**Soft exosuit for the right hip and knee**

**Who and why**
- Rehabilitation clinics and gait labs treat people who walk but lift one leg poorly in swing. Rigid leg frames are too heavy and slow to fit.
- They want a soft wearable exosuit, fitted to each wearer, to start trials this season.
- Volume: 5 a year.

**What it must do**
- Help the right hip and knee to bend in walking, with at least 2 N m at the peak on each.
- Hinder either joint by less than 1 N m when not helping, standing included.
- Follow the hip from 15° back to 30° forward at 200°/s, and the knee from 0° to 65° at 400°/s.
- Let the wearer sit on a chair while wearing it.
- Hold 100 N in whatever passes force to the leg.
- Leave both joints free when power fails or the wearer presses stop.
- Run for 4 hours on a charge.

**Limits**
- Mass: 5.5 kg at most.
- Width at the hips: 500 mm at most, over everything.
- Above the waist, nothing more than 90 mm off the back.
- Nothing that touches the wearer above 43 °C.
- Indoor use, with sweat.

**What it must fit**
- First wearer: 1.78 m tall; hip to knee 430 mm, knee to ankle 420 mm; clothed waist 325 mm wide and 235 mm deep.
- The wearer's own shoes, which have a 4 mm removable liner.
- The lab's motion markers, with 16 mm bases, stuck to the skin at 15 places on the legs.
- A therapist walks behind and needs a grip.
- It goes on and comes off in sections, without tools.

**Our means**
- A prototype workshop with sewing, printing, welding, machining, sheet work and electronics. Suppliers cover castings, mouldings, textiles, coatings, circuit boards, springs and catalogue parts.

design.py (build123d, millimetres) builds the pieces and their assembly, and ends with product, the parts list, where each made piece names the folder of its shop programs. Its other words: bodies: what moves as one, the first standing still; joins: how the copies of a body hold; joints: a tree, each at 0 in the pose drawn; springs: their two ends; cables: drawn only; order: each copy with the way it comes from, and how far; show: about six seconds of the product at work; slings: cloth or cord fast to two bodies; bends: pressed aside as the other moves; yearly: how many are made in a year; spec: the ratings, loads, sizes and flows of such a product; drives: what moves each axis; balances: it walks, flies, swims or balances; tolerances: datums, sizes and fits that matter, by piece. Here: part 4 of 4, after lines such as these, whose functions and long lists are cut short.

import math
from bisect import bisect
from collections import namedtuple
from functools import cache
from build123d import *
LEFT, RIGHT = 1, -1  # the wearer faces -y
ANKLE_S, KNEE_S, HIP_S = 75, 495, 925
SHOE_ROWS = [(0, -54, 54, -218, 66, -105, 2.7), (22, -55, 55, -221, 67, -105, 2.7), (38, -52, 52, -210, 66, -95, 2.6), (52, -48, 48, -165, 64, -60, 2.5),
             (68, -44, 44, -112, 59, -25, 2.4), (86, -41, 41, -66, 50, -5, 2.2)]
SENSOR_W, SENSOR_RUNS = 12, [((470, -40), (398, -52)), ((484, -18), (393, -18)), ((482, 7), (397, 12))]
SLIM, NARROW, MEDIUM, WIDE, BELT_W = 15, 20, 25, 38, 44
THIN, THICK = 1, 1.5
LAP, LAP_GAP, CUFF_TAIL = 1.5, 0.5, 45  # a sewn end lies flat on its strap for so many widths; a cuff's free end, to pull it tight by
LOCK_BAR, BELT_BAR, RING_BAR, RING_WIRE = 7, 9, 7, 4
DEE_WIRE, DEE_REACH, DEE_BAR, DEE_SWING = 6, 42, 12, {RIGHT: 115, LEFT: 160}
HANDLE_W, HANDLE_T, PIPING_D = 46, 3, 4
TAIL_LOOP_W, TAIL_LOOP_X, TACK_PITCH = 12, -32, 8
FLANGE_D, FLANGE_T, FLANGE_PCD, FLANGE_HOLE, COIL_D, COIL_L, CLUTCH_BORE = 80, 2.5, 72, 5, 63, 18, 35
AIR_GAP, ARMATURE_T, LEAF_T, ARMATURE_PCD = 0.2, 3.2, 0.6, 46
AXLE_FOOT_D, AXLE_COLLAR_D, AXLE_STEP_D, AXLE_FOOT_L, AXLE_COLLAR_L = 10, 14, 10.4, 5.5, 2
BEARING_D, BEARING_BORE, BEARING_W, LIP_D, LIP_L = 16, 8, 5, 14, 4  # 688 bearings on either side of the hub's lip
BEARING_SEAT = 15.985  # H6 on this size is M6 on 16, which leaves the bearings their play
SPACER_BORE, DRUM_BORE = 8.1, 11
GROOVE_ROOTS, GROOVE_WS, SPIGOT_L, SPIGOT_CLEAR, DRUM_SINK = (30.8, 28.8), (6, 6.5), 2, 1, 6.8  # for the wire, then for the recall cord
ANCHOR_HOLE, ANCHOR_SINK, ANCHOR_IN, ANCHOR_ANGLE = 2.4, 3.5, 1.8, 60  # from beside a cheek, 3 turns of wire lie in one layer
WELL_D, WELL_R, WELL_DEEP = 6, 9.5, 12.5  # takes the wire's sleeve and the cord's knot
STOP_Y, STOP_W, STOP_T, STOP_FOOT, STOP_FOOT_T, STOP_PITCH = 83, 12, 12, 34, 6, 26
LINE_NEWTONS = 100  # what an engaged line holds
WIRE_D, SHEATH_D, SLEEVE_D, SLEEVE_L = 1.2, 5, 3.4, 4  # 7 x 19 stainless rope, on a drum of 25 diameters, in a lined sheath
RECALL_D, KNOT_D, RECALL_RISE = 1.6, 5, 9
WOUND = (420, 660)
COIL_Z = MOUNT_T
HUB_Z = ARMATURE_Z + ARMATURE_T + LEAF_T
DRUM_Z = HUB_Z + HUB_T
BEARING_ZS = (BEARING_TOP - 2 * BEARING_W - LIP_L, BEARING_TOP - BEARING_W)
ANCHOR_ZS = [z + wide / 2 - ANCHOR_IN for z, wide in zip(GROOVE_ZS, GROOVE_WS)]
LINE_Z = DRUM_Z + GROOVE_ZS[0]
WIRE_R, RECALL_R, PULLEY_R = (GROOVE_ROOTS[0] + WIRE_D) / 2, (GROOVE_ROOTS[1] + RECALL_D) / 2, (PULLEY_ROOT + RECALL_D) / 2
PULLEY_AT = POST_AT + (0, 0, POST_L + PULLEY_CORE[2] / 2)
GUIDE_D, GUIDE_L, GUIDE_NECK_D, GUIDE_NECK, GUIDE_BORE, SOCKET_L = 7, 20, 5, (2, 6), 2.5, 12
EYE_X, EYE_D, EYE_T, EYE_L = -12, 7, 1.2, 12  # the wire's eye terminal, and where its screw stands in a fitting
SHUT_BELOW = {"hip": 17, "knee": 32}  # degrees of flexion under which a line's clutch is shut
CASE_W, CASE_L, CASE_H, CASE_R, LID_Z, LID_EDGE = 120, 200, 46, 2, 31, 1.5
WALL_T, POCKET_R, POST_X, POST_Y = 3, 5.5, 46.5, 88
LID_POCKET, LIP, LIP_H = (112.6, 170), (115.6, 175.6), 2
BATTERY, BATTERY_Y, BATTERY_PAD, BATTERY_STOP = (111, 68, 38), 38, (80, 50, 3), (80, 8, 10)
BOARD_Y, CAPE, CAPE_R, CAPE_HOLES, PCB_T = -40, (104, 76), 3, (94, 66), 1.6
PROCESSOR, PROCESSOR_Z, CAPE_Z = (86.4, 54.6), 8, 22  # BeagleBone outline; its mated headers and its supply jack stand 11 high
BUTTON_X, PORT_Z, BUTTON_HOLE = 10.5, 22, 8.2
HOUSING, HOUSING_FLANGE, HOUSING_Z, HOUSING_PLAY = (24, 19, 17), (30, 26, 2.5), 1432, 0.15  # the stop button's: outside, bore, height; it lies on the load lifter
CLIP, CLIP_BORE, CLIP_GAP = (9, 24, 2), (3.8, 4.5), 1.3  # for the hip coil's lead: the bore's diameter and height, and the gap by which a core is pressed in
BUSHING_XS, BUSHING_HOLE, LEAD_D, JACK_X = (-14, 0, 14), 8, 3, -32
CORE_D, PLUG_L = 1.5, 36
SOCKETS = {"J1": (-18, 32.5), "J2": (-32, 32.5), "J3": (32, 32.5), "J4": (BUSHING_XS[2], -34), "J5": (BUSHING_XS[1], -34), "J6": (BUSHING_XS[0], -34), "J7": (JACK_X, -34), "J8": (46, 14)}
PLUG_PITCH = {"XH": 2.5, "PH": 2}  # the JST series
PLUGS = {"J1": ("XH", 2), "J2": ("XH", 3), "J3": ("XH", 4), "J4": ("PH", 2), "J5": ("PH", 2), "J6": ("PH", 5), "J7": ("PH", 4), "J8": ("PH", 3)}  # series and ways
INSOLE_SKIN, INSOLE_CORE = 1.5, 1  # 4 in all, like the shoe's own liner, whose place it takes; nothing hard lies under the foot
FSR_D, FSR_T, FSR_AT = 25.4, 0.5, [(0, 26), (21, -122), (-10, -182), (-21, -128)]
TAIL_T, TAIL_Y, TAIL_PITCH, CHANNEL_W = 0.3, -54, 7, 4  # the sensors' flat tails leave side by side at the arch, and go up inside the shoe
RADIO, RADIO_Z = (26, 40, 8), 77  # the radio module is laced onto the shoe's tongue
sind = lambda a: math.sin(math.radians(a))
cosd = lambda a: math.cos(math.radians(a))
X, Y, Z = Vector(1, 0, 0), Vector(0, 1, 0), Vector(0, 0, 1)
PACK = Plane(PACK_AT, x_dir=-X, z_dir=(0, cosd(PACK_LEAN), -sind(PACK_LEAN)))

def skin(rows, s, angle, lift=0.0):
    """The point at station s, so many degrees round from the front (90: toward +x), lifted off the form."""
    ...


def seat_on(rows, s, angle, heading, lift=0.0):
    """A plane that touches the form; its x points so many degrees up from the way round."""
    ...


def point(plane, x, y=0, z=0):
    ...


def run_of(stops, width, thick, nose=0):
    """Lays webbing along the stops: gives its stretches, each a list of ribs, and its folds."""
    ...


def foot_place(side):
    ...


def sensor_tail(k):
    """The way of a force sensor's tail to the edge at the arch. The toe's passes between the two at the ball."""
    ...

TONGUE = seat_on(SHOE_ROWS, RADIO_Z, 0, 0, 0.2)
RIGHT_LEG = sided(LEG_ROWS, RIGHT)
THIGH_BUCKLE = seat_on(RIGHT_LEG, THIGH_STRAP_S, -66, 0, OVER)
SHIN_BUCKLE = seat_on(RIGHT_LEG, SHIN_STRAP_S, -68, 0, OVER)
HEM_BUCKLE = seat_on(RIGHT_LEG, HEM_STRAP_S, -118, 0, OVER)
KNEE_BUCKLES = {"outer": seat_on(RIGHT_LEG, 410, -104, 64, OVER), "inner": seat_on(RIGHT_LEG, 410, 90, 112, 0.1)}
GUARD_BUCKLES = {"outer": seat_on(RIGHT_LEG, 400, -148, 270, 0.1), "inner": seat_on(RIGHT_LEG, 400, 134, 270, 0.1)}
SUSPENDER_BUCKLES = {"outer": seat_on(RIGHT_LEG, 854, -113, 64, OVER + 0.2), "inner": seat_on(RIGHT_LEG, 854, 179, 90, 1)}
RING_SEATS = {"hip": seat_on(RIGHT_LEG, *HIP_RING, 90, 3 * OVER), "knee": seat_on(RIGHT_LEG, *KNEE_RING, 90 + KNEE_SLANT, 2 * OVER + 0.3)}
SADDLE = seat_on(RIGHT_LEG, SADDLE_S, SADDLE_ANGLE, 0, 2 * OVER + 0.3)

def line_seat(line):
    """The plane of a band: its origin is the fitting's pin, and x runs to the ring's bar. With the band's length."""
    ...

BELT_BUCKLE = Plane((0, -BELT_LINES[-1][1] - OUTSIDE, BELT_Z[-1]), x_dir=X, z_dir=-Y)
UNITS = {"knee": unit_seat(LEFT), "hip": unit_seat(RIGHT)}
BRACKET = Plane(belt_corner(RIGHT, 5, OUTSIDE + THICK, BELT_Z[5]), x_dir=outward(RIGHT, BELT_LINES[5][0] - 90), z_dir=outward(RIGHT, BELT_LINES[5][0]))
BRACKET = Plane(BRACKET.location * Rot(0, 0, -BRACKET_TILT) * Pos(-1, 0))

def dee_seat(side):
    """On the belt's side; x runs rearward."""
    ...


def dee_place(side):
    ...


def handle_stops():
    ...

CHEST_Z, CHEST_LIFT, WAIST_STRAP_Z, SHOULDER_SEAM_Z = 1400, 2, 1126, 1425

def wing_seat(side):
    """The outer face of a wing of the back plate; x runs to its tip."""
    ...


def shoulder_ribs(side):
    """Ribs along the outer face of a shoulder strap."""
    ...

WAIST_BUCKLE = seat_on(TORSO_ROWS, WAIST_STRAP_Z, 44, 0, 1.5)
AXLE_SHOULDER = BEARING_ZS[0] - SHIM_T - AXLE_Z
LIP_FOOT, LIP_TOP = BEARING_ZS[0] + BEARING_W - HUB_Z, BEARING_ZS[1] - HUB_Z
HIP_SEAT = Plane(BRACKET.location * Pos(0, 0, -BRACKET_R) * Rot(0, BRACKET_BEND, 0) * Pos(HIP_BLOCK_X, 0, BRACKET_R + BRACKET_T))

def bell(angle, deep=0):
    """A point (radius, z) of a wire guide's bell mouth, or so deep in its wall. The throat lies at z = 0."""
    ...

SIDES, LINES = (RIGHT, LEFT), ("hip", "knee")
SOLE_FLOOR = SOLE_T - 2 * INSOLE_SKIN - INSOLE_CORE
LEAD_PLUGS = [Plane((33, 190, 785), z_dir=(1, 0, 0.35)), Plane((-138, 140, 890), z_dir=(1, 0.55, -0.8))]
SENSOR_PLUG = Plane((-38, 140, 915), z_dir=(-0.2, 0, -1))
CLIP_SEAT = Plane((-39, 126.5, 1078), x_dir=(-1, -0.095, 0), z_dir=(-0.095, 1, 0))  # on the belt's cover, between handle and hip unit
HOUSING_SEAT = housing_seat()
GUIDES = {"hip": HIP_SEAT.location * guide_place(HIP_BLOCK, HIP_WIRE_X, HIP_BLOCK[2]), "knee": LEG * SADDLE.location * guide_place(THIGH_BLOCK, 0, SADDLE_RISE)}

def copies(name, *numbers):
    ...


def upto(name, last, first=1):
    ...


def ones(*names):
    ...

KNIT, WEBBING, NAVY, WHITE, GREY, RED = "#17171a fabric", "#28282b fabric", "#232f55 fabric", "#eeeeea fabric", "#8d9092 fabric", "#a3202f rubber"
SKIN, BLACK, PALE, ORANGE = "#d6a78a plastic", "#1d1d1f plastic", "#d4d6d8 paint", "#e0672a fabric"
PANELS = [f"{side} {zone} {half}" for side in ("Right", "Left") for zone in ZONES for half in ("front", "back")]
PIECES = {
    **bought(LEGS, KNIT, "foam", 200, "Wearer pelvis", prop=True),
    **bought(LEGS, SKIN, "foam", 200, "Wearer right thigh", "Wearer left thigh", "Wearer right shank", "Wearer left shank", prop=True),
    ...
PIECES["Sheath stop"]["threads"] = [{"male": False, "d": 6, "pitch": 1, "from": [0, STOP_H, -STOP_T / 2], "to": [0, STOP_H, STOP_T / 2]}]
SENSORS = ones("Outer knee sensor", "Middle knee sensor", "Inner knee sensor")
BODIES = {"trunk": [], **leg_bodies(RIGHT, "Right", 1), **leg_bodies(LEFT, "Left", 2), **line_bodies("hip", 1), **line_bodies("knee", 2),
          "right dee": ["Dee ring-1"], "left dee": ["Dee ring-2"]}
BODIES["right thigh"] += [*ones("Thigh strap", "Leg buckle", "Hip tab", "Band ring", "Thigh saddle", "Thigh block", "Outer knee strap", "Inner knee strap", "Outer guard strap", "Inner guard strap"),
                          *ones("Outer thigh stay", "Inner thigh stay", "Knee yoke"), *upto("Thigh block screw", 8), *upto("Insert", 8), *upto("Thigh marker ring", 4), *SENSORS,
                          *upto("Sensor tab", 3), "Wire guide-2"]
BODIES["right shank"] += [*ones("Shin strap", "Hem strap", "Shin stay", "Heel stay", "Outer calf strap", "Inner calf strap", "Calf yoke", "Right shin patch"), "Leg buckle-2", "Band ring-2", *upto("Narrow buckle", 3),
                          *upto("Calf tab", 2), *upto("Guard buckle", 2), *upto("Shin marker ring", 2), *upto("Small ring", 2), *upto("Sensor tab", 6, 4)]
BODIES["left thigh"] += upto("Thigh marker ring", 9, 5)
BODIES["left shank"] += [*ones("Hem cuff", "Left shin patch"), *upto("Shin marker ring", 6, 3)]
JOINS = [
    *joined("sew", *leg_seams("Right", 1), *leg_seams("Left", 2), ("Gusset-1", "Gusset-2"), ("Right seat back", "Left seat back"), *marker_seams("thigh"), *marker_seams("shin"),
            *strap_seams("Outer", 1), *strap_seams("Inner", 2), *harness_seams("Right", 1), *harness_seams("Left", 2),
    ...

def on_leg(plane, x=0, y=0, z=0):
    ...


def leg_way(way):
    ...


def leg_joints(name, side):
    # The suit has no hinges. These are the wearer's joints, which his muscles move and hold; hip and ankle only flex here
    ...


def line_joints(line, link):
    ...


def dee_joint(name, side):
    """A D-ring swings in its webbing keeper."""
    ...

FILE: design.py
def band_spring(line, link):
    seat, length = line_seat(line)
    return {"copy": f"{line.title()} band-1", "from": [f"{line} fitting", list(on_leg(seat))], "to": [link, list(on_leg(seat, length))]}


SLINGS = [[f"{piece}-1", a, b] for name in ("Right", "Left") for pieces, a, b in (
    ((f"{name} seat front", f"{name} seat back", f"{name} zip upper"), "trunk", f"{name.lower()} thigh"),
    ((f"{name} knee front", f"{name} knee back", f"{name} zip lower"), f"{name.lower()} thigh", f"{name.lower()} shank")) for piece in pieces]
SLINGS += [[name, "trunk", "right thigh"] for name in ones("Outer suspender", "Inner suspender", "Gusset")] + [["Gusset-2", "trunk", "left thigh"]]
SLINGS += [[name, "right thigh", "right shank"] for name in SENSORS + ones("Outer knee strap", "Inner knee strap", "Outer guard strap", "Inner guard strap")]
SLINGS += [["Hip band-1", "hip fitting", "right thigh"], ["Knee band-1", "knee fitting", "right shank"]]
PRESSED_ASIDE = [["Right seat front-1", name] for name in ones("Band fitting", "Band clamp", "Fitting pin", "Clamp shoe", "Eye screw")]


# ---------------------------------------------------------------- cables
def led(d, finish, *marks):
    """A cable through marks (body, point) or (body, point, direction); between its ends it runs smoothly on."""
    spots = [Vector(mark[1]) for mark in marks]
    way = lambda k: ((spots[k] - spots[k - 1]).normalized() if k else Vector()) + ((spots[k + 1] - spots[k]).normalized() if k + 1 < len(spots) else Vector())
    return {"d": d, "finish": finish, "through": [[mark[0], list(spots[k]), list((Vector(mark[2]) if mark[2:] else way(k)).normalized())] for k, mark in enumerate(marks)]}


def trunk(*spots):
    return [("trunk", spot) for spot in spots]


def along_thigh(*places):
    return [("right thigh", on_leg(seat_on(RIGHT_LEG, s, angle, 0, lift))) for s, angle, lift in places]


def guide_marks(line):
    """The wire's way down through its guide: where the sheath enters the block, where it seats, and the throat of the bell."""
    guide = Plane(GUIDES[line])
    return [({"hip": "trunk", "knee": "right thigh"}[line], point(guide, 0, 0, z), -guide.z_dir) for z in (2 * GUIDE_L, GUIDE_L - SOCKET_L, bell(0)[1])]


def sheath_marks(line):
    """The knee's sheath crosses the hip. It is 605 long: the way round the seat takes 456 at heel strike, and 576 on a chair."""
    unit = UNITS[line]
    loop = {"hip": trunk((-112, 148, 1166), (-158, 90, 1148), (-196, 52, 1096), (-216, 26, 1034), (dee_place(RIGHT) * Pos(DEE_REACH * 0.6, 0)).position,
                         (-194, -48, 1032), (-172, -72, 1082), (-146, -92, 1072)),
            "knee": trunk((82, 174, 866), (92, 236, 822), (40, 252, 790)) + [("right thigh", spot) for spot in ((-120, 226, 784), (-152, 204, 712), (-126, 148, 654))]}[line]
    seat = STOP_Y + STOP_T / 2 + 9
    return [("trunk", point(unit, WIRE_R, -y, LINE_Z), -unit.y_dir) for y in (seat, seat + 20)] + loop + guide_marks(line)[:2]


def on_drum(line, groove, angle, r, turns=0):
    """A point at a groove's anchor hole, or as far beside it as so many turns of its line reach."""
    return f"{line} drum", point(UNITS[line], r * cosd(angle), r * sind(angle), DRUM_Z + ANCHOR_ZS[groove] - turns * (WIRE_D, RECALL_D)[groove])


def wound(line, groove, way, radius):
    """The turns that lie on a drum, from their sleeve or knot out through the anchor hole."""
    anchor = [on_drum(line, groove, ANCHOR_ANGLE, r) for r in (WELL_R - WELL_D / 4, WELL_R + WELL_D / 2, GROOVE_ROOTS[groove] / 2 - 0.3)]
    return anchor + [on_drum(line, groove, ANCHOR_ANGLE + way * a, radius + 0.2, a / 360) for a in (12, *range(30, WOUND[groove] + 1, 30))]


def recall_cables(line):
    """From the drum round the pulley, and back past the drum to its knot behind the sheath stop."""
    unit, z = UNITS[line], LINE_Z + RECALL_RISE
    at = lambda x, y, z, way: ("trunk", point(unit, x, y, z), way)
    turn = [at(*(PULLEY_AT - Vector(cosd(a), -sind(a)) * PULLEY_R), unit.y_dir * cosd(a) + unit.x_dir * sind(a)) for a in (0, 45, 90, 135, 180)]
    stop = [at(WIRE_R, y, z, -unit.y_dir) for y in (STOP_T / 2 + 1 - STOP_Y, -STOP_Y - STOP_T / 2 - 0.3, -STOP_Y - STOP_T / 2 - KNOT_D)]
    return [led(RECALL_D, BLACK, ("trunk", on_drum(line, 1, 0, RECALL_R + 0.2, WOUND[1] / 360)[1], unit.y_dir), *turn, *stop),
            led(RECALL_D, BLACK, *wound(line, 1, 1, RECALL_R)),
            led(KNOT_D, BLACK, *stop[1:]), led(KNOT_D, BLACK, *(on_drum(line, 1, ANCHOR_ANGLE, WELL_R + r) for r in (1, -1)))]


def line_cables(line):
    # Wire and recall cord are each one length; the turns on the drum, and the knots, are drawn as cables of their own
    unit, band = UNITS[line], line_seat(line)[0]
    run = [("trunk", spot, -unit.y_dir) for spot in (on_drum(line, 0, 0, WIRE_R + 0.2, WOUND[0] / 360)[1], point(unit, WIRE_R, 10 - STOP_Y, LINE_Z))]
    end = [(f"{line} fitting", on_leg(band, EYE_X - x), leg_way(band.x_dir)) for x in (EYE_L + 1, EYE_D / 2 + 2)]
    body, throat, way = guide_marks(line)[2]
    leaves, arrives = throat + way * 2, on_leg(band, EYE_X - EYE_L - 4)
    chord = (arrives - leaves).normalized()
    taut = [(body, throat, way), (body, leaves + chord * 4, chord), (f"{line} fitting", arrives - chord * 4, chord)]
    return [led(SHEATH_D, BLACK, *sheath_marks(line)), led(WIRE_D, "stainless steel", *run, *sheath_marks(line), *taut, *end),
            led(WIRE_D, "stainless steel", *wound(line, 0, -1, WIRE_R)), *recall_cables(line)]


def in_case(*spots):
    return [("trunk", point(PACK, *spot)) for spot in spots]


def socket(ref, pole=0, rise=0):
    """The middle of a socket, or its outer way toward -x (pole -1) or +x (pole 1)."""
    (x, y), (series, ways) = SOCKETS[ref], PLUGS[ref]
    return x + pole * PLUG_PITCH[series] * (ways - 1) / 2, BOARD_Y + y, CAPE_Z + PCB_T + rise


def out_of_case(ref, x):
    down = -PACK.y_dir
    return [("trunk", point(PACK, *socket(ref, 0, 2.4)), down), ("trunk", point(PACK, x, 9 - CASE_L / 2, PORT_Z), down), ("trunk", point(PACK, x, -6 - CASE_L / 2, PORT_Z), down)]


def pair(*marks):
    """A red and a white core."""
    # They are twisted together; drawn side by side
    through = led(CORE_D, None, *marks)["through"]
    aside = lambda way: Vector(way).cross(Y).normalized() * CORE_D / 2
    return [led(CORE_D, colour, *((body, Vector(at) + aside(way) * pole, way) for body, at, way in through)) for pole, colour in ((-1, "#b3261e plastic"), (1, "#eeeeea plastic"))]


def plug_end(plug, way):
    return "trunk", point(plug, 0, 0, way * PLUG_L / 2), plug.z_dir


def coil_lead(line, ref, bushing, plug, before, after, angle):
    """From its socket to the inline plug, and on to the coil."""
    return pair(*out_of_case(ref, bushing), *trunk(*before), plug_end(plug, -1)) + pair(plug_end(plug, 1), *trunk(*after), *into_coil(line, angle))


def into_coil(line, angle):
    unit = UNITS[line]
    inward = -(unit.x_dir * cosd(angle) + unit.y_dir * sind(angle))
    return [("trunk", point(unit, 0, 0, COIL_Z + COIL_L / 2 + 2) - inward * r, inward) for r in (COIL_D / 2 + 14, COIL_D / 2)]


def button_lead(ref, x, pole):
    """Past the battery in the corner of the lid, to a tag of the main switch or to the stop button's lead."""
    (px, py, pz), way = socket(ref, pole), math.copysign(1, x)
    side, z, tag = way * (LID_POCKET[0] / 2 - 3) + 1.1 * pole, CASE_H - WALL_T - 2.8 - way * pole, CASE_L / 2 - 15
    corner = [("trunk", point(PACK, side, BATTERY_Y + y, z), PACK.y_dir) for y in (2 - BATTERY[1] / 2, BATTERY[1] / 2 - 2)]
    return led(CORE_D, "#b3261e plastic", *in_case((px, py, pz), (px, py, pz + 9), (px + way * 8, py + 2, z - 2), (side - way * 5, py + 5, z)), *corner,
               *in_case((side - way * 7, 77, z - 2), (x + way * 9, 77, PORT_Z + 2.2 * pole), (x + way, tag - 4, PORT_Z + 1.8 * pole), (x, tag, PORT_Z + 1.8 * pole)))


def stop_lead():
    """Out at the case's top, and along the load lifter, to which it is tacked, to the stop button."""
    out = [("trunk", point(PACK, BUTTON_X, CASE_L / 2 + y, PORT_Z), PACK.y_dir) for y in (-15, 6)]
    over = [rib.at + rib.up * (THIN + LEAD_D / 2 + 1) for rib in shoulder_ribs(RIGHT) if rib.at.Y < 40 and rib.at.Z > 1458]
    port = [("trunk", point(HOUSING_SEAT, x, 0, LEAD_D / 2 + 2.1), HOUSING_SEAT.x_dir) for x in (-HOUSING_FLANGE[0] / 2 - 3, -3.4)]
    return led(LEAD_D, BLACK, *out, *trunk((-30, 164, 1452), (-66, 136, 1484), (-100, 84, 1492), *over), *port)


def pole_colour(pole):
    return "#b3261e plastic" if pole < 0 else BLACK


def on_foot(side, *spots):
    return [(f"{'right' if side == RIGHT else 'left'} foot", (foot_place(side) * Pos(side * spot.X, spot.Y, spot.Z)).position) for spot in spots]


def insole_lead(side, k):
    """From a force sensor to the arch, up inside the shoe, and out beside the tongue to the radio module."""
    *run, edge = [spot + Z * (SOLE_FLOOR + INSOLE_SKIN + INSOLE_CORE / 2) for spot in sensor_tail(k)]
    port = point(TONGUE, -RADIO[0] / 2, TAIL_PITCH * (1.5 - k), RADIO[2] / 4)
    return led(TAIL_T, "#c9812f plastic", *on_foot(side, run[0] + Z * INSOLE_CORE / 2, *run[1:], edge + X * 5, Vector(-42, edge.Y, 32), Vector(-36, port.Y + 8, 58), port - X * 6, port))


def shoe_lace(side):
    """The wearer's own; its two upper crossings hold the radio module."""
    eyelet = lambda z, way: skin(SHOE_ROWS, z - 4, 32 * way, 1)
    over = lambda z, way: point(TONGUE, way * (RADIO[0] / 2 - 2), (z - RADIO_Z) * 2.5, RADIO[2] + 1) if z > RADIO_Z - 6 else skin(SHOE_ROWS, z, 12 * way, 2)
    return [led(3, "#1e2238 fabric", *on_foot(side, eyelet(z + 2, way), over(z + 1, way), over(z - 1, -way), eyelet(z - 2, -way))) for z in range(RADIO_Z + 4, 52, -7) for way in (-1, 1)]


def stitching(d, colour, body, seat, length):
    """A row of stitches along a seat's y."""
    return led(d, colour, *((body, point(seat, 0, way * length / 2)) for way in (-1, 1)))


def bar_tacks(seat, first):
    return [stitching(3, ORANGE, "trunk", seat.shift_origin(point(seat, first + TACK_PITCH * k, 0)), BELT_W - 6) for k in range(3)]


def shoulder_seam(side):
    """Closes the padding behind the shoulder."""
    rib = next(rib for rib in shoulder_ribs(side) if rib.at.Z > SHOULDER_SEAM_Z)
    return stitching(1.5, WEBBING, "trunk", Plane(rib.at, x_dir=rib.across.cross(rib.up), z_dir=rib.up), 2 * rib.half)


def handle_piping(side):
    """Along an edge of the rescue handle's grip."""
    ribs = [rib for stretch in run_of(handle_stops(), HANDLE_W, HANDLE_T)[0] for rib in stretch[1:] if rib.up.Y < -0.97]
    return led(PIPING_D, "#b9bbbd fabric", *trunk(*(rib.at + X * side * HANDLE_W / 2 for rib in ribs)))


TRIM = [*bar_tacks(BELT_BUCKLE.offset(2 * THICK + LAP_GAP - 0.5), BELT_BAR + 22), *(tack for side in SIDES for tack in bar_tacks(dee_seat(side).offset(2 * THICK + LAP_GAP - 0.5), DEE_BAR + 15)),
        *map(shoulder_seam, SIDES), *map(handle_piping, SIDES), *shoe_lace(RIGHT), *shoe_lace(LEFT)]


# Rails. VBAT: the 6S pack, 22.2 V (25.2 V full), 1.2 A at most, through fuse F1, diode D1 and the main switch.
# VCOIL: VBAT through the stop button, 2 x 0.46 A. +5V: converter U1, 0.5 A, feeds the processor. +3V3: regulator U7, which the processor enables, 0.05 A.
# Hip coil: Q1, socket J4. Knee coil: Q2, socket J5. Each has a two-core lead with an inline plug, and a diode and a Zener as its clamp.
# Watchdog U4 drops both coils 0.2 s after the processor's last tick.
# Stop button: J3, four ways, opens VCOIL, so both lines run free. Main switch: J2, three ways. Battery: J1, two ways.
# Charging socket: J7, four ways of the smaller series, through fuse F2 and diode D9, so its pins are dead; only the plug of the suit's own 25.2 V 1 A charger fits it.
# Knee sensors: converter U3, socket J6, the black screened lead, whose plug parts trousers from pack. CAN: U2, socket J8, for service.
# Force sensors: four flat tails from each insole to the radio module on its shoe, which has its own cell and talks to the processor by Wi-Fi.
CABLES = [
    *line_cables("hip"), *line_cables("knee"),
    *coil_lead("hip", "J4", BUSHING_XS[2], LEAD_PLUGS[0], [(-36, 156, 1165), (-40, 143, 1112), *(point(CLIP_SEAT, 0, y, CLIP_BORE[1]) for y in (8, -8)), (-40, 135, 1005), (-46, 170, 955), (-50, 190, 905), (-40, 188, 800)],
               [(72, 186, 832), (28, 176, 886), (-50, 176, 910), (-112, 160, 935)], 90),
    *coil_lead("knee", "J5", BUSHING_XS[1], LEAD_PLUGS[1], [(-30, 142, 1160), (-60, 122, 1120), (-124, 108, 1088), (-190, 76, 1062), (-228, 68, 1005), (-198, 98, 940)],
               [(-45, 168, 836), (45, 160, 868), (106, 150, 930)], 270),
    led(LEAD_D, BLACK, *out_of_case("J6", BUSHING_XS[0]), *trunk((26, 132, 1170), (24, 126, 1132), (0, 124, 1118), (-22, 122, 1132), (-16, 126, 1158), (8, 134, 1154), (2, 140, 1130), (-29, 137, 1114),
        (-31, 137, 1020), (-32, 140, 965)), plug_end(SENSOR_PLUG, -1)),
    led(LEAD_D, BLACK, plug_end(SENSOR_PLUG, 1), *trunk((-47, 152, 850), (-50, 170, 790), (-55, 156, 754), (-61, 134, 776), (-68, 131, 826), (-84, 126, 842)),  # slack for sitting
        *along_thigh((790, 190, 3), (715, 180, 3), (650, 150, 4), (606, 110, 3), (594, 55, 3), (570, 12, 6), (535, -1, 5), (505, -2, 4), (482, 7, 3))),
    *(led(1, BLACK, *along_thigh((505, -2, 4), ((505 + s) / 2 + 4, (angle - 2) / 2, 3), (s - 2, angle, 2))) for (s, angle), _ in SENSOR_RUNS[:2]),
    *(button_lead(ref, x, pole) for ref, x in (("J2", -BUTTON_X), ("J3", BUTTON_X)) for pole in (-1, 1)),
    stop_lead(),
    *(led(CORE_D, pole_colour(-pole), *in_case(socket("J1", pole), socket("J1", pole, 7), (SOCKETS["J1"][0] + 2 * pole, -2, 35), (SOCKETS["J1"][0] + 2 * pole, BATTERY_Y - BATTERY[1] / 2, 35))) for pole in (-1, 1)),
    *(led(CORE_D, pole_colour(pole), *in_case(socket("J7", pole, 2.4), (JACK_X + 1.5 * pole, -81, PORT_Z + 3), (JACK_X + 1.5 * pole, 13 - CASE_L / 2, PORT_Z))) for pole in (-1, 1)),
    *(insole_lead(side, k) for side in SIDES for k in range(len(FSR_AT))),
    *TRIM,
]


# ---------------------------------------------------------------- a stride
GAIT = [(24, 3, 0), (17, 16, -1), (8, 12, 4), (-3, 6, 9), (-11, 10, 11), (-4, 40, -8), (22, 62, 8), (29, 28, 8)]  # hip, knee, ankle at each eighth, from heel strike


def free_wire(line, angle):
    """The bare wire between guide and fitting at that angle of the joint, with the band unstretched."""
    pivot = Axis(on_leg(Plane.XY, 0, 0, {"hip": HIP_S, "knee": KNEE_S}[line]), {"hip": -X, "knee": X}[line])
    eye = on_leg(line_seat(line)[0], EYE_X)
    return (pivot.position + (eye - pivot.position).rotate(Axis((0, 0, 0), pivot.direction), angle) - guide_marks(line)[2][1]).length


def stride(k):
    """An open clutch lets its drum follow the leg; a shut one holds it, and the band takes up the difference.

    Each clutch opens at the angle at which it shut, so its band has given all back and its wire is never left slack. The insoles time the hip's
    (15% to 72% of the stride); the knee sensors switch the knee's (from late swing to toe-off). Both stay open when the wearer stands.
    """
    move = {f"{name} {joint}": angle for name, step in (("right", k), ("left", k + 4)) for joint, angle in zip(("hip", "knee", "ankle"), GAIT[step % 8])}
    for line, angle in zip(LINES, GAIT[k]):
        out = free_wire(line, max(angle, SHUT_BELOW[line]))
        taken_in = free_wire(line, 0) - out
        move |= {f"{line} clutch": AIR_GAP * (angle <= SHUT_BELOW[line]), f"{line} drum": round(math.degrees(taken_in / WIRE_R)),
                 f"{line} pulley": -round(math.degrees(taken_in * 2 / 3 / PULLEY_R)), f"{line} band": round(free_wire(line, angle) - out)}
    return move


# ---------------------------------------------------------------- order of assembly
def put(names, way, travel=60):
    return {"put": names, "from": list(way), "travel": travel}


def sewn(*names):
    """Soft pieces go on one by one."""
    return [{"put": [name if name[-1].isdigit() else f"{name}-1"], "in_place": "threaded"} for name in names]


def unit_group(line, n):
    unit = UNITS[line]
    out, several = unit.z_dir, lambda name, count: upto(name, count * n, count * n - count + 1)
    bearing = lambda k: copies("Bearing inner ring", 2 * n - 1 + k) + copies("Bearing outer ring", 2 * n - 1 + k)
    rotor = [{"put": copies("Armature hub", n)}, put(bearing(0), -out, 30), put(copies("Bearing spacer", n), out, 30), put(bearing(1), out, 30),
             put(copies("Armature leaf", n) + copies("Armature", n), -out, 30), put(several("Leaf screw", 3), -out, 30)]
    drum = [{"put": copies("Drum", n)}, put(copies("Stop sleeve", n), out, 20)]
    # The gap is set to 0.2 with a feeler, by peeling the shims, with the keeper screwed on for trial; it goes on for good over the wound drum
    return [{"group": f"{line} rotor", "steps": rotor}, {"group": f"{line} spool", "steps": drum},
            {"group": f"{line} unit", "steps": [
                {"put": copies("Clutch mount", n)}, put(copies("Axle", n), out), put(copies("Axle screw", n), -out), put(copies("Coil body", n), out), put(copies("Clutch frame", n), out),
                put(several("Flange screw", 4), out), put(copies("Gap shim", n), out), put([f"@{line} rotor"], out), put([f"@{line} spool"], out), put(several("Drum screw", 3), out),
                put(copies("Drum keeper", n), out), put(copies("End screw", n), out), put(copies("Sheath stop", n), out), put(several("Stop screw", 2), out), put(several("Stop nut", 2), -out),
                put(copies("Adjuster nut", n), -unit.y_dir, 30), put(copies("Adjuster", n), -unit.y_dir, 40), put(copies("Pulley post", n), out), put(copies("Post screw", 2 * n - 1), -out),
                put(copies("Pulley core", n) + copies("Pulley sheave", n), out), put(copies("Post screw", 2 * n), out)]}]


def band_steps(line, n):
    seat = line_seat(line)[0]
    along, across, out = (leg_way(way) for way in (seat.x_dir, seat.y_dir, seat.z_dir))
    return [put(copies("Band fitting", n), out), put(copies("Fitting pin", n), across, 32), put(copies("Insert", 8 + n), out, 20), put(copies("Band clamp", n), out),
            *sewn(f"{line.title()} band"), put(copies("Band tab", n), out, 20), put(copies("Clamp shoe", n), along, 16), put(copies("Clamp screw", n), out, 20),
            put(copies("Wire eye", n), out, 20), put(copies("Eye screw", n), out, 20)]


def leg_fittings(name, seats, first=1):
    return [put(copies(name, n), leg_way(seat.z_dir), 30) for n, seat in enumerate(seats, first)]


def insole_steps(n):
    return [{"group": f"insole {n}", "steps": [{"put": copies("Insole skin", n)}, put(copies("Insole core", n), Z),
                                               put(copies("Force sensor", *range(n, 9, 2)), Z), put(copies("Insole skin", n + 2), Z)]},
            {"group": f"shoe {n}", "steps": [{"put": copies("Shoe sole", n)}, put([f"@insole {n}"], Z)]}]


SADDLE_OUT, PACK_OUT = leg_way(SADDLE.z_dir), PACK.z_dir
TROUSERS = [
    *sewn(*PANELS, *upto("Gusset", 2), "Right zip upper", "Right zip lower", "Left zip upper", "Left zip lower", "Fly zip", "Fly tape", "Waistband",
          "Shin stay", *upto("Sensor tab", 6), *SENSORS, "Hem cuff", "Right shin patch", "Left shin patch"),
    *leg_fittings("Guard buckle", GUARD_BUCKLES.values()), *leg_fittings("Narrow buckle", (*KNEE_BUCKLES.values(), HEM_BUCKLE, *SUSPENDER_BUCKLES.values())),
    *leg_fittings("Leg buckle", (THIGH_BUCKLE, SHIN_BUCKLE)), *leg_fittings("Band ring", RING_SEATS.values()),
    *sewn("Outer calf strap", "Inner calf strap", "Calf yoke", "Heel stay", *upto("Thigh marker ring", 9), *upto("Shin marker ring", 6), *upto("Small ring", 2), "Hip tab", *upto("Calf tab", 2), "Outer waist tab", "Inner waist tab",
          "Outer knee strap", "Inner knee strap", "Knee yoke", "Thigh strap", "Shin strap", "Hem strap"),
    put(["Thigh saddle-1"], SADDLE_OUT), put(upto("Insert", 8), SADDLE_OUT), *sewn("Outer thigh stay", "Inner thigh stay", "Outer suspender", "Inner suspender", "Outer guard strap", "Inner guard strap"),
    put(["Wire guide-2"], SADDLE_OUT), put(["Thigh block-1"], SADDLE_OUT), put(upto("Thigh block screw", 8), SADDLE_OUT), *band_steps("hip", 1), *band_steps("knee", 2)]
BELT = [
    {"put": ["Belt stiffener-1"]}, *sewn("Belt cover", "Belt pad"), put(["Lead clip-1"], Y, 30), put(["Belt buckle-1"], -Y), *sewn("Belt webbing", "Tail loop", "Rescue handle"), *(put([f"Dee ring-{n}"], X * side) for n, side in enumerate(SIDES, 1)), *sewn("Right dee keeper", "Left dee keeper"),
    *(step for n, line in enumerate(LINES, 1) for step in (put([f"@{line} unit"], UNITS[line].z_dir), put(copies("Backing plate", n), -UNITS[line].z_dir, 30),
                                                           put(copies("Mount screw", 2 * n - 1, 2 * n), -UNITS[line].z_dir, 30), put(copies("Backing pad", n), -UNITS[line].z_dir, 30))),
    put(copies("Sleeve nut", 5, 6), -BRACKET.z_dir, 30), put(["Hip bracket-1"], BRACKET.z_dir), put(upto("Bracket screw", 2), BRACKET.z_dir),
    *(put([name], HIP_SEAT.z_dir) for name in ones("Hip base", "Wire guide", "Hip block")), put(upto("Hip block screw", 6), HIP_SEAT.z_dir)]
CONTROLLER = [
    {"put": ["Case-1"]}, put(upto("Clinch nut", 4), PACK_OUT), put(upto("Short standoff", 4) + upto("Long standoff", 4), -PACK_OUT),
    put(["Main switch-1"], PACK.y_dir, 30), put(["Panel nut-2"], -PACK.y_dir, 16),
    put(["Charging socket-1"], -PACK.y_dir, 30), put(["Panel nut-3"], PACK.y_dir, 14), put(upto("Lead bushing", 3), -PACK.y_dir, 30), put(["Lead bushing-4"], PACK.y_dir, 30), put(upto("Battery stop", 2), PACK_OUT),
    put(["Processor board-1"], PACK_OUT), put(upto("Board screw", 4), PACK_OUT), put(["Control board-1"], PACK_OUT), put(upto("Board screw", 8, 5), PACK_OUT), put(["Side panel-1"], -PACK.x_dir), put(["Side panel-2"], PACK.x_dir),
    put(["Battery-1"], PACK_OUT),
    put(["@lid"], PACK_OUT), put(upto("Lid screw", 4), PACK_OUT)]
PACK_STEPS = [
    {"put": ["Back plate-1"]},
    *(step for n, side in enumerate(SIDES, 1) for step in [put(copies("Wing tab", n), wing_seat(side).z_dir, 30),
      *(put(copies(name, 2 * n + k - 1, 2 * n + k), wing_seat(side).z_dir * way, 30) for name, k, way in (("Sleeve nut", 0, -1), ("Wave washer", 4, 1), ("Wing screw", 0, 1)))]),
    *sewn("Right shoulder strap", "Left shoulder strap"), put(["Back pad-1"], -PACK_OUT, 30), put(["@controller"], PACK_OUT), put(upto("Wave washer", 4), -PACK_OUT, 30), put(upto("Case screw", 4), -PACK_OUT, 30)]
HARNESS = [
    put(upto("Ladder lock", 2), -Y), put(["Narrow buckle-6"], -Y), put(["Waist buckle-1"], WAIST_BUCKLE.z_dir),
    *sewn(*(f"{name} {piece}" for piece in ("load lifter", "side strap", "chest strap", "waist strap") for name in ("Right", "Left"))),
    {"group": "stop", "steps": [{"put": ["Button housing-1"]}, put(["Stop button-1"], HOUSING_SEAT.z_dir, 30), put(["Panel nut-1"], -HOUSING_SEAT.z_dir, 30)]},
    put(["@stop"], HOUSING_SEAT.z_dir)]
# The suit is sewn at a machine, fitted to its wearer and put on like clothes; here it is built up on the mannequin, which parts at the waist
ORDER = [
    {"put": ones("Wearer pelvis", "Wearer right thigh", "Wearer left thigh", "Wearer right shank", "Wearer left shank") + upto("Wearer foot", 2)}, *TROUSERS,
    *insole_steps(1), *insole_steps(2), put(["@shoe 1"], -Z, 30), put(["@shoe 2"], -Z, 30), put(upto("Radio module", 2), TONGUE.z_dir, 20), put(["Wearer waist-1"], leg_way(Z), 120),
    *(step for n, line in enumerate(LINES, 1) for step in unit_group(line, n)), {"group": "belt", "steps": BELT}, put(["@belt"], Z, 240),
    put(ones("Wearer torso", "Wearer head", "Wearer hair", "Wearer right arm", "Wearer left arm"), Z, 300),
    {"group": "lid", "steps": [{"put": ["Lid-1"]}, put(["Battery pad-1"], -PACK_OUT)]}, {"group": "controller", "steps": CONTROLLER},
    {"group": "pack", "steps": PACK_STEPS}, put(["@pack"], PACK.y_dir, 400), *HARNESS, put(["Lead plug-1"], Y), put(["Lead plug-2"], -Z), put(["Sensor plug-1"], Y)]


product = {
    "name": "Soft quasi-passive lower-limb exoskeleton (hip and knee exosuit)",
    "yearly": 5,
    "pieces": PIECES,
    "bodies": BODIES,
    "joins": JOINS,
    "joints": [*leg_joints("right", RIGHT), *leg_joints("left", LEFT), *line_joints("hip", "right thigh"), *line_joints("knee", "right shank"),
               dee_joint("right", RIGHT), dee_joint("left", LEFT)],
    # No motor: each drive is a coil's pull on its armature, in N, which holds 5 N m by friction; a leaf spring opens it without power.
    "drives": [{"joint": f"{line} clutch", "by": [f"Coil body-{n}", f"Armature-{n}"], "rated": 550, "peak": 550, "speed": 10, "with": f"{line} drum"} for n, line in enumerate(LINES, 1)],
    # A band is just taut when the wearer stands: only the recall cord pulls on it. That cord is drawn among the cables
    "springs": [band_spring("hip", "right thigh"), band_spring("knee", "right shank")],
    "slings": SLINGS,
    "bends": PRESSED_ASIDE,
    "cables": CABLES,
    "order": ORDER,
    "balances": True,  # it is the wearer who walks and balances
    "tolerances": {"Armature hub": {"features": [*({"at": [BEARING_SEAT / 2, 0, z - HUB_Z + BEARING_W / 2], "size": "H6", "ra": 0.8} for z in BEARING_ZS),
                                                 *({"at": [(LIP_D + BEARING_SEAT) / 4, 0, z], "place": 0.02} for z in (LIP_FOOT, LIP_TOP))]},
                   "Bearing spacer": {"features": [{"at": [(SPACER_BORE + AXLE_STEP_D) / 4, 0, LIP_L], "place": 0.02}]},
                   "Axle": {"features": [{"at": [BEARING_BORE / 2, 0, AXLE_SHOULDER + BEARING_W], "size": "h6", "ra": 0.8}]}},
    "show": [{"move": stride(k % 8), "seconds": 0.35, "steady": True} for k in range(17)] + [{"move": dict.fromkeys(stride(0), 0), "seconds": 0.5}],
    # Mean power: the hip's coil at 57%, the knee's at 75%, and the processor. The insoles' cells set the hours; the pack lasts about seven.
    "spec": {"grams": 4900, "volts": 22.2, "watts": 16, "run_hours": 4,
             "loads": [{"on": "Wire guide-1", "newtons": LINE_NEWTONS, "way": list(-HIP_SEAT.y_dir)}, {"on": "Sheath stop-1", "newtons": LINE_NEWTONS, "way": list(UNITS["hip"].y_dir)},
                       {"on": "Drum-1", "newtons": LINE_NEWTONS, "way": list(-UNITS["hip"].y_dir)}]},
}
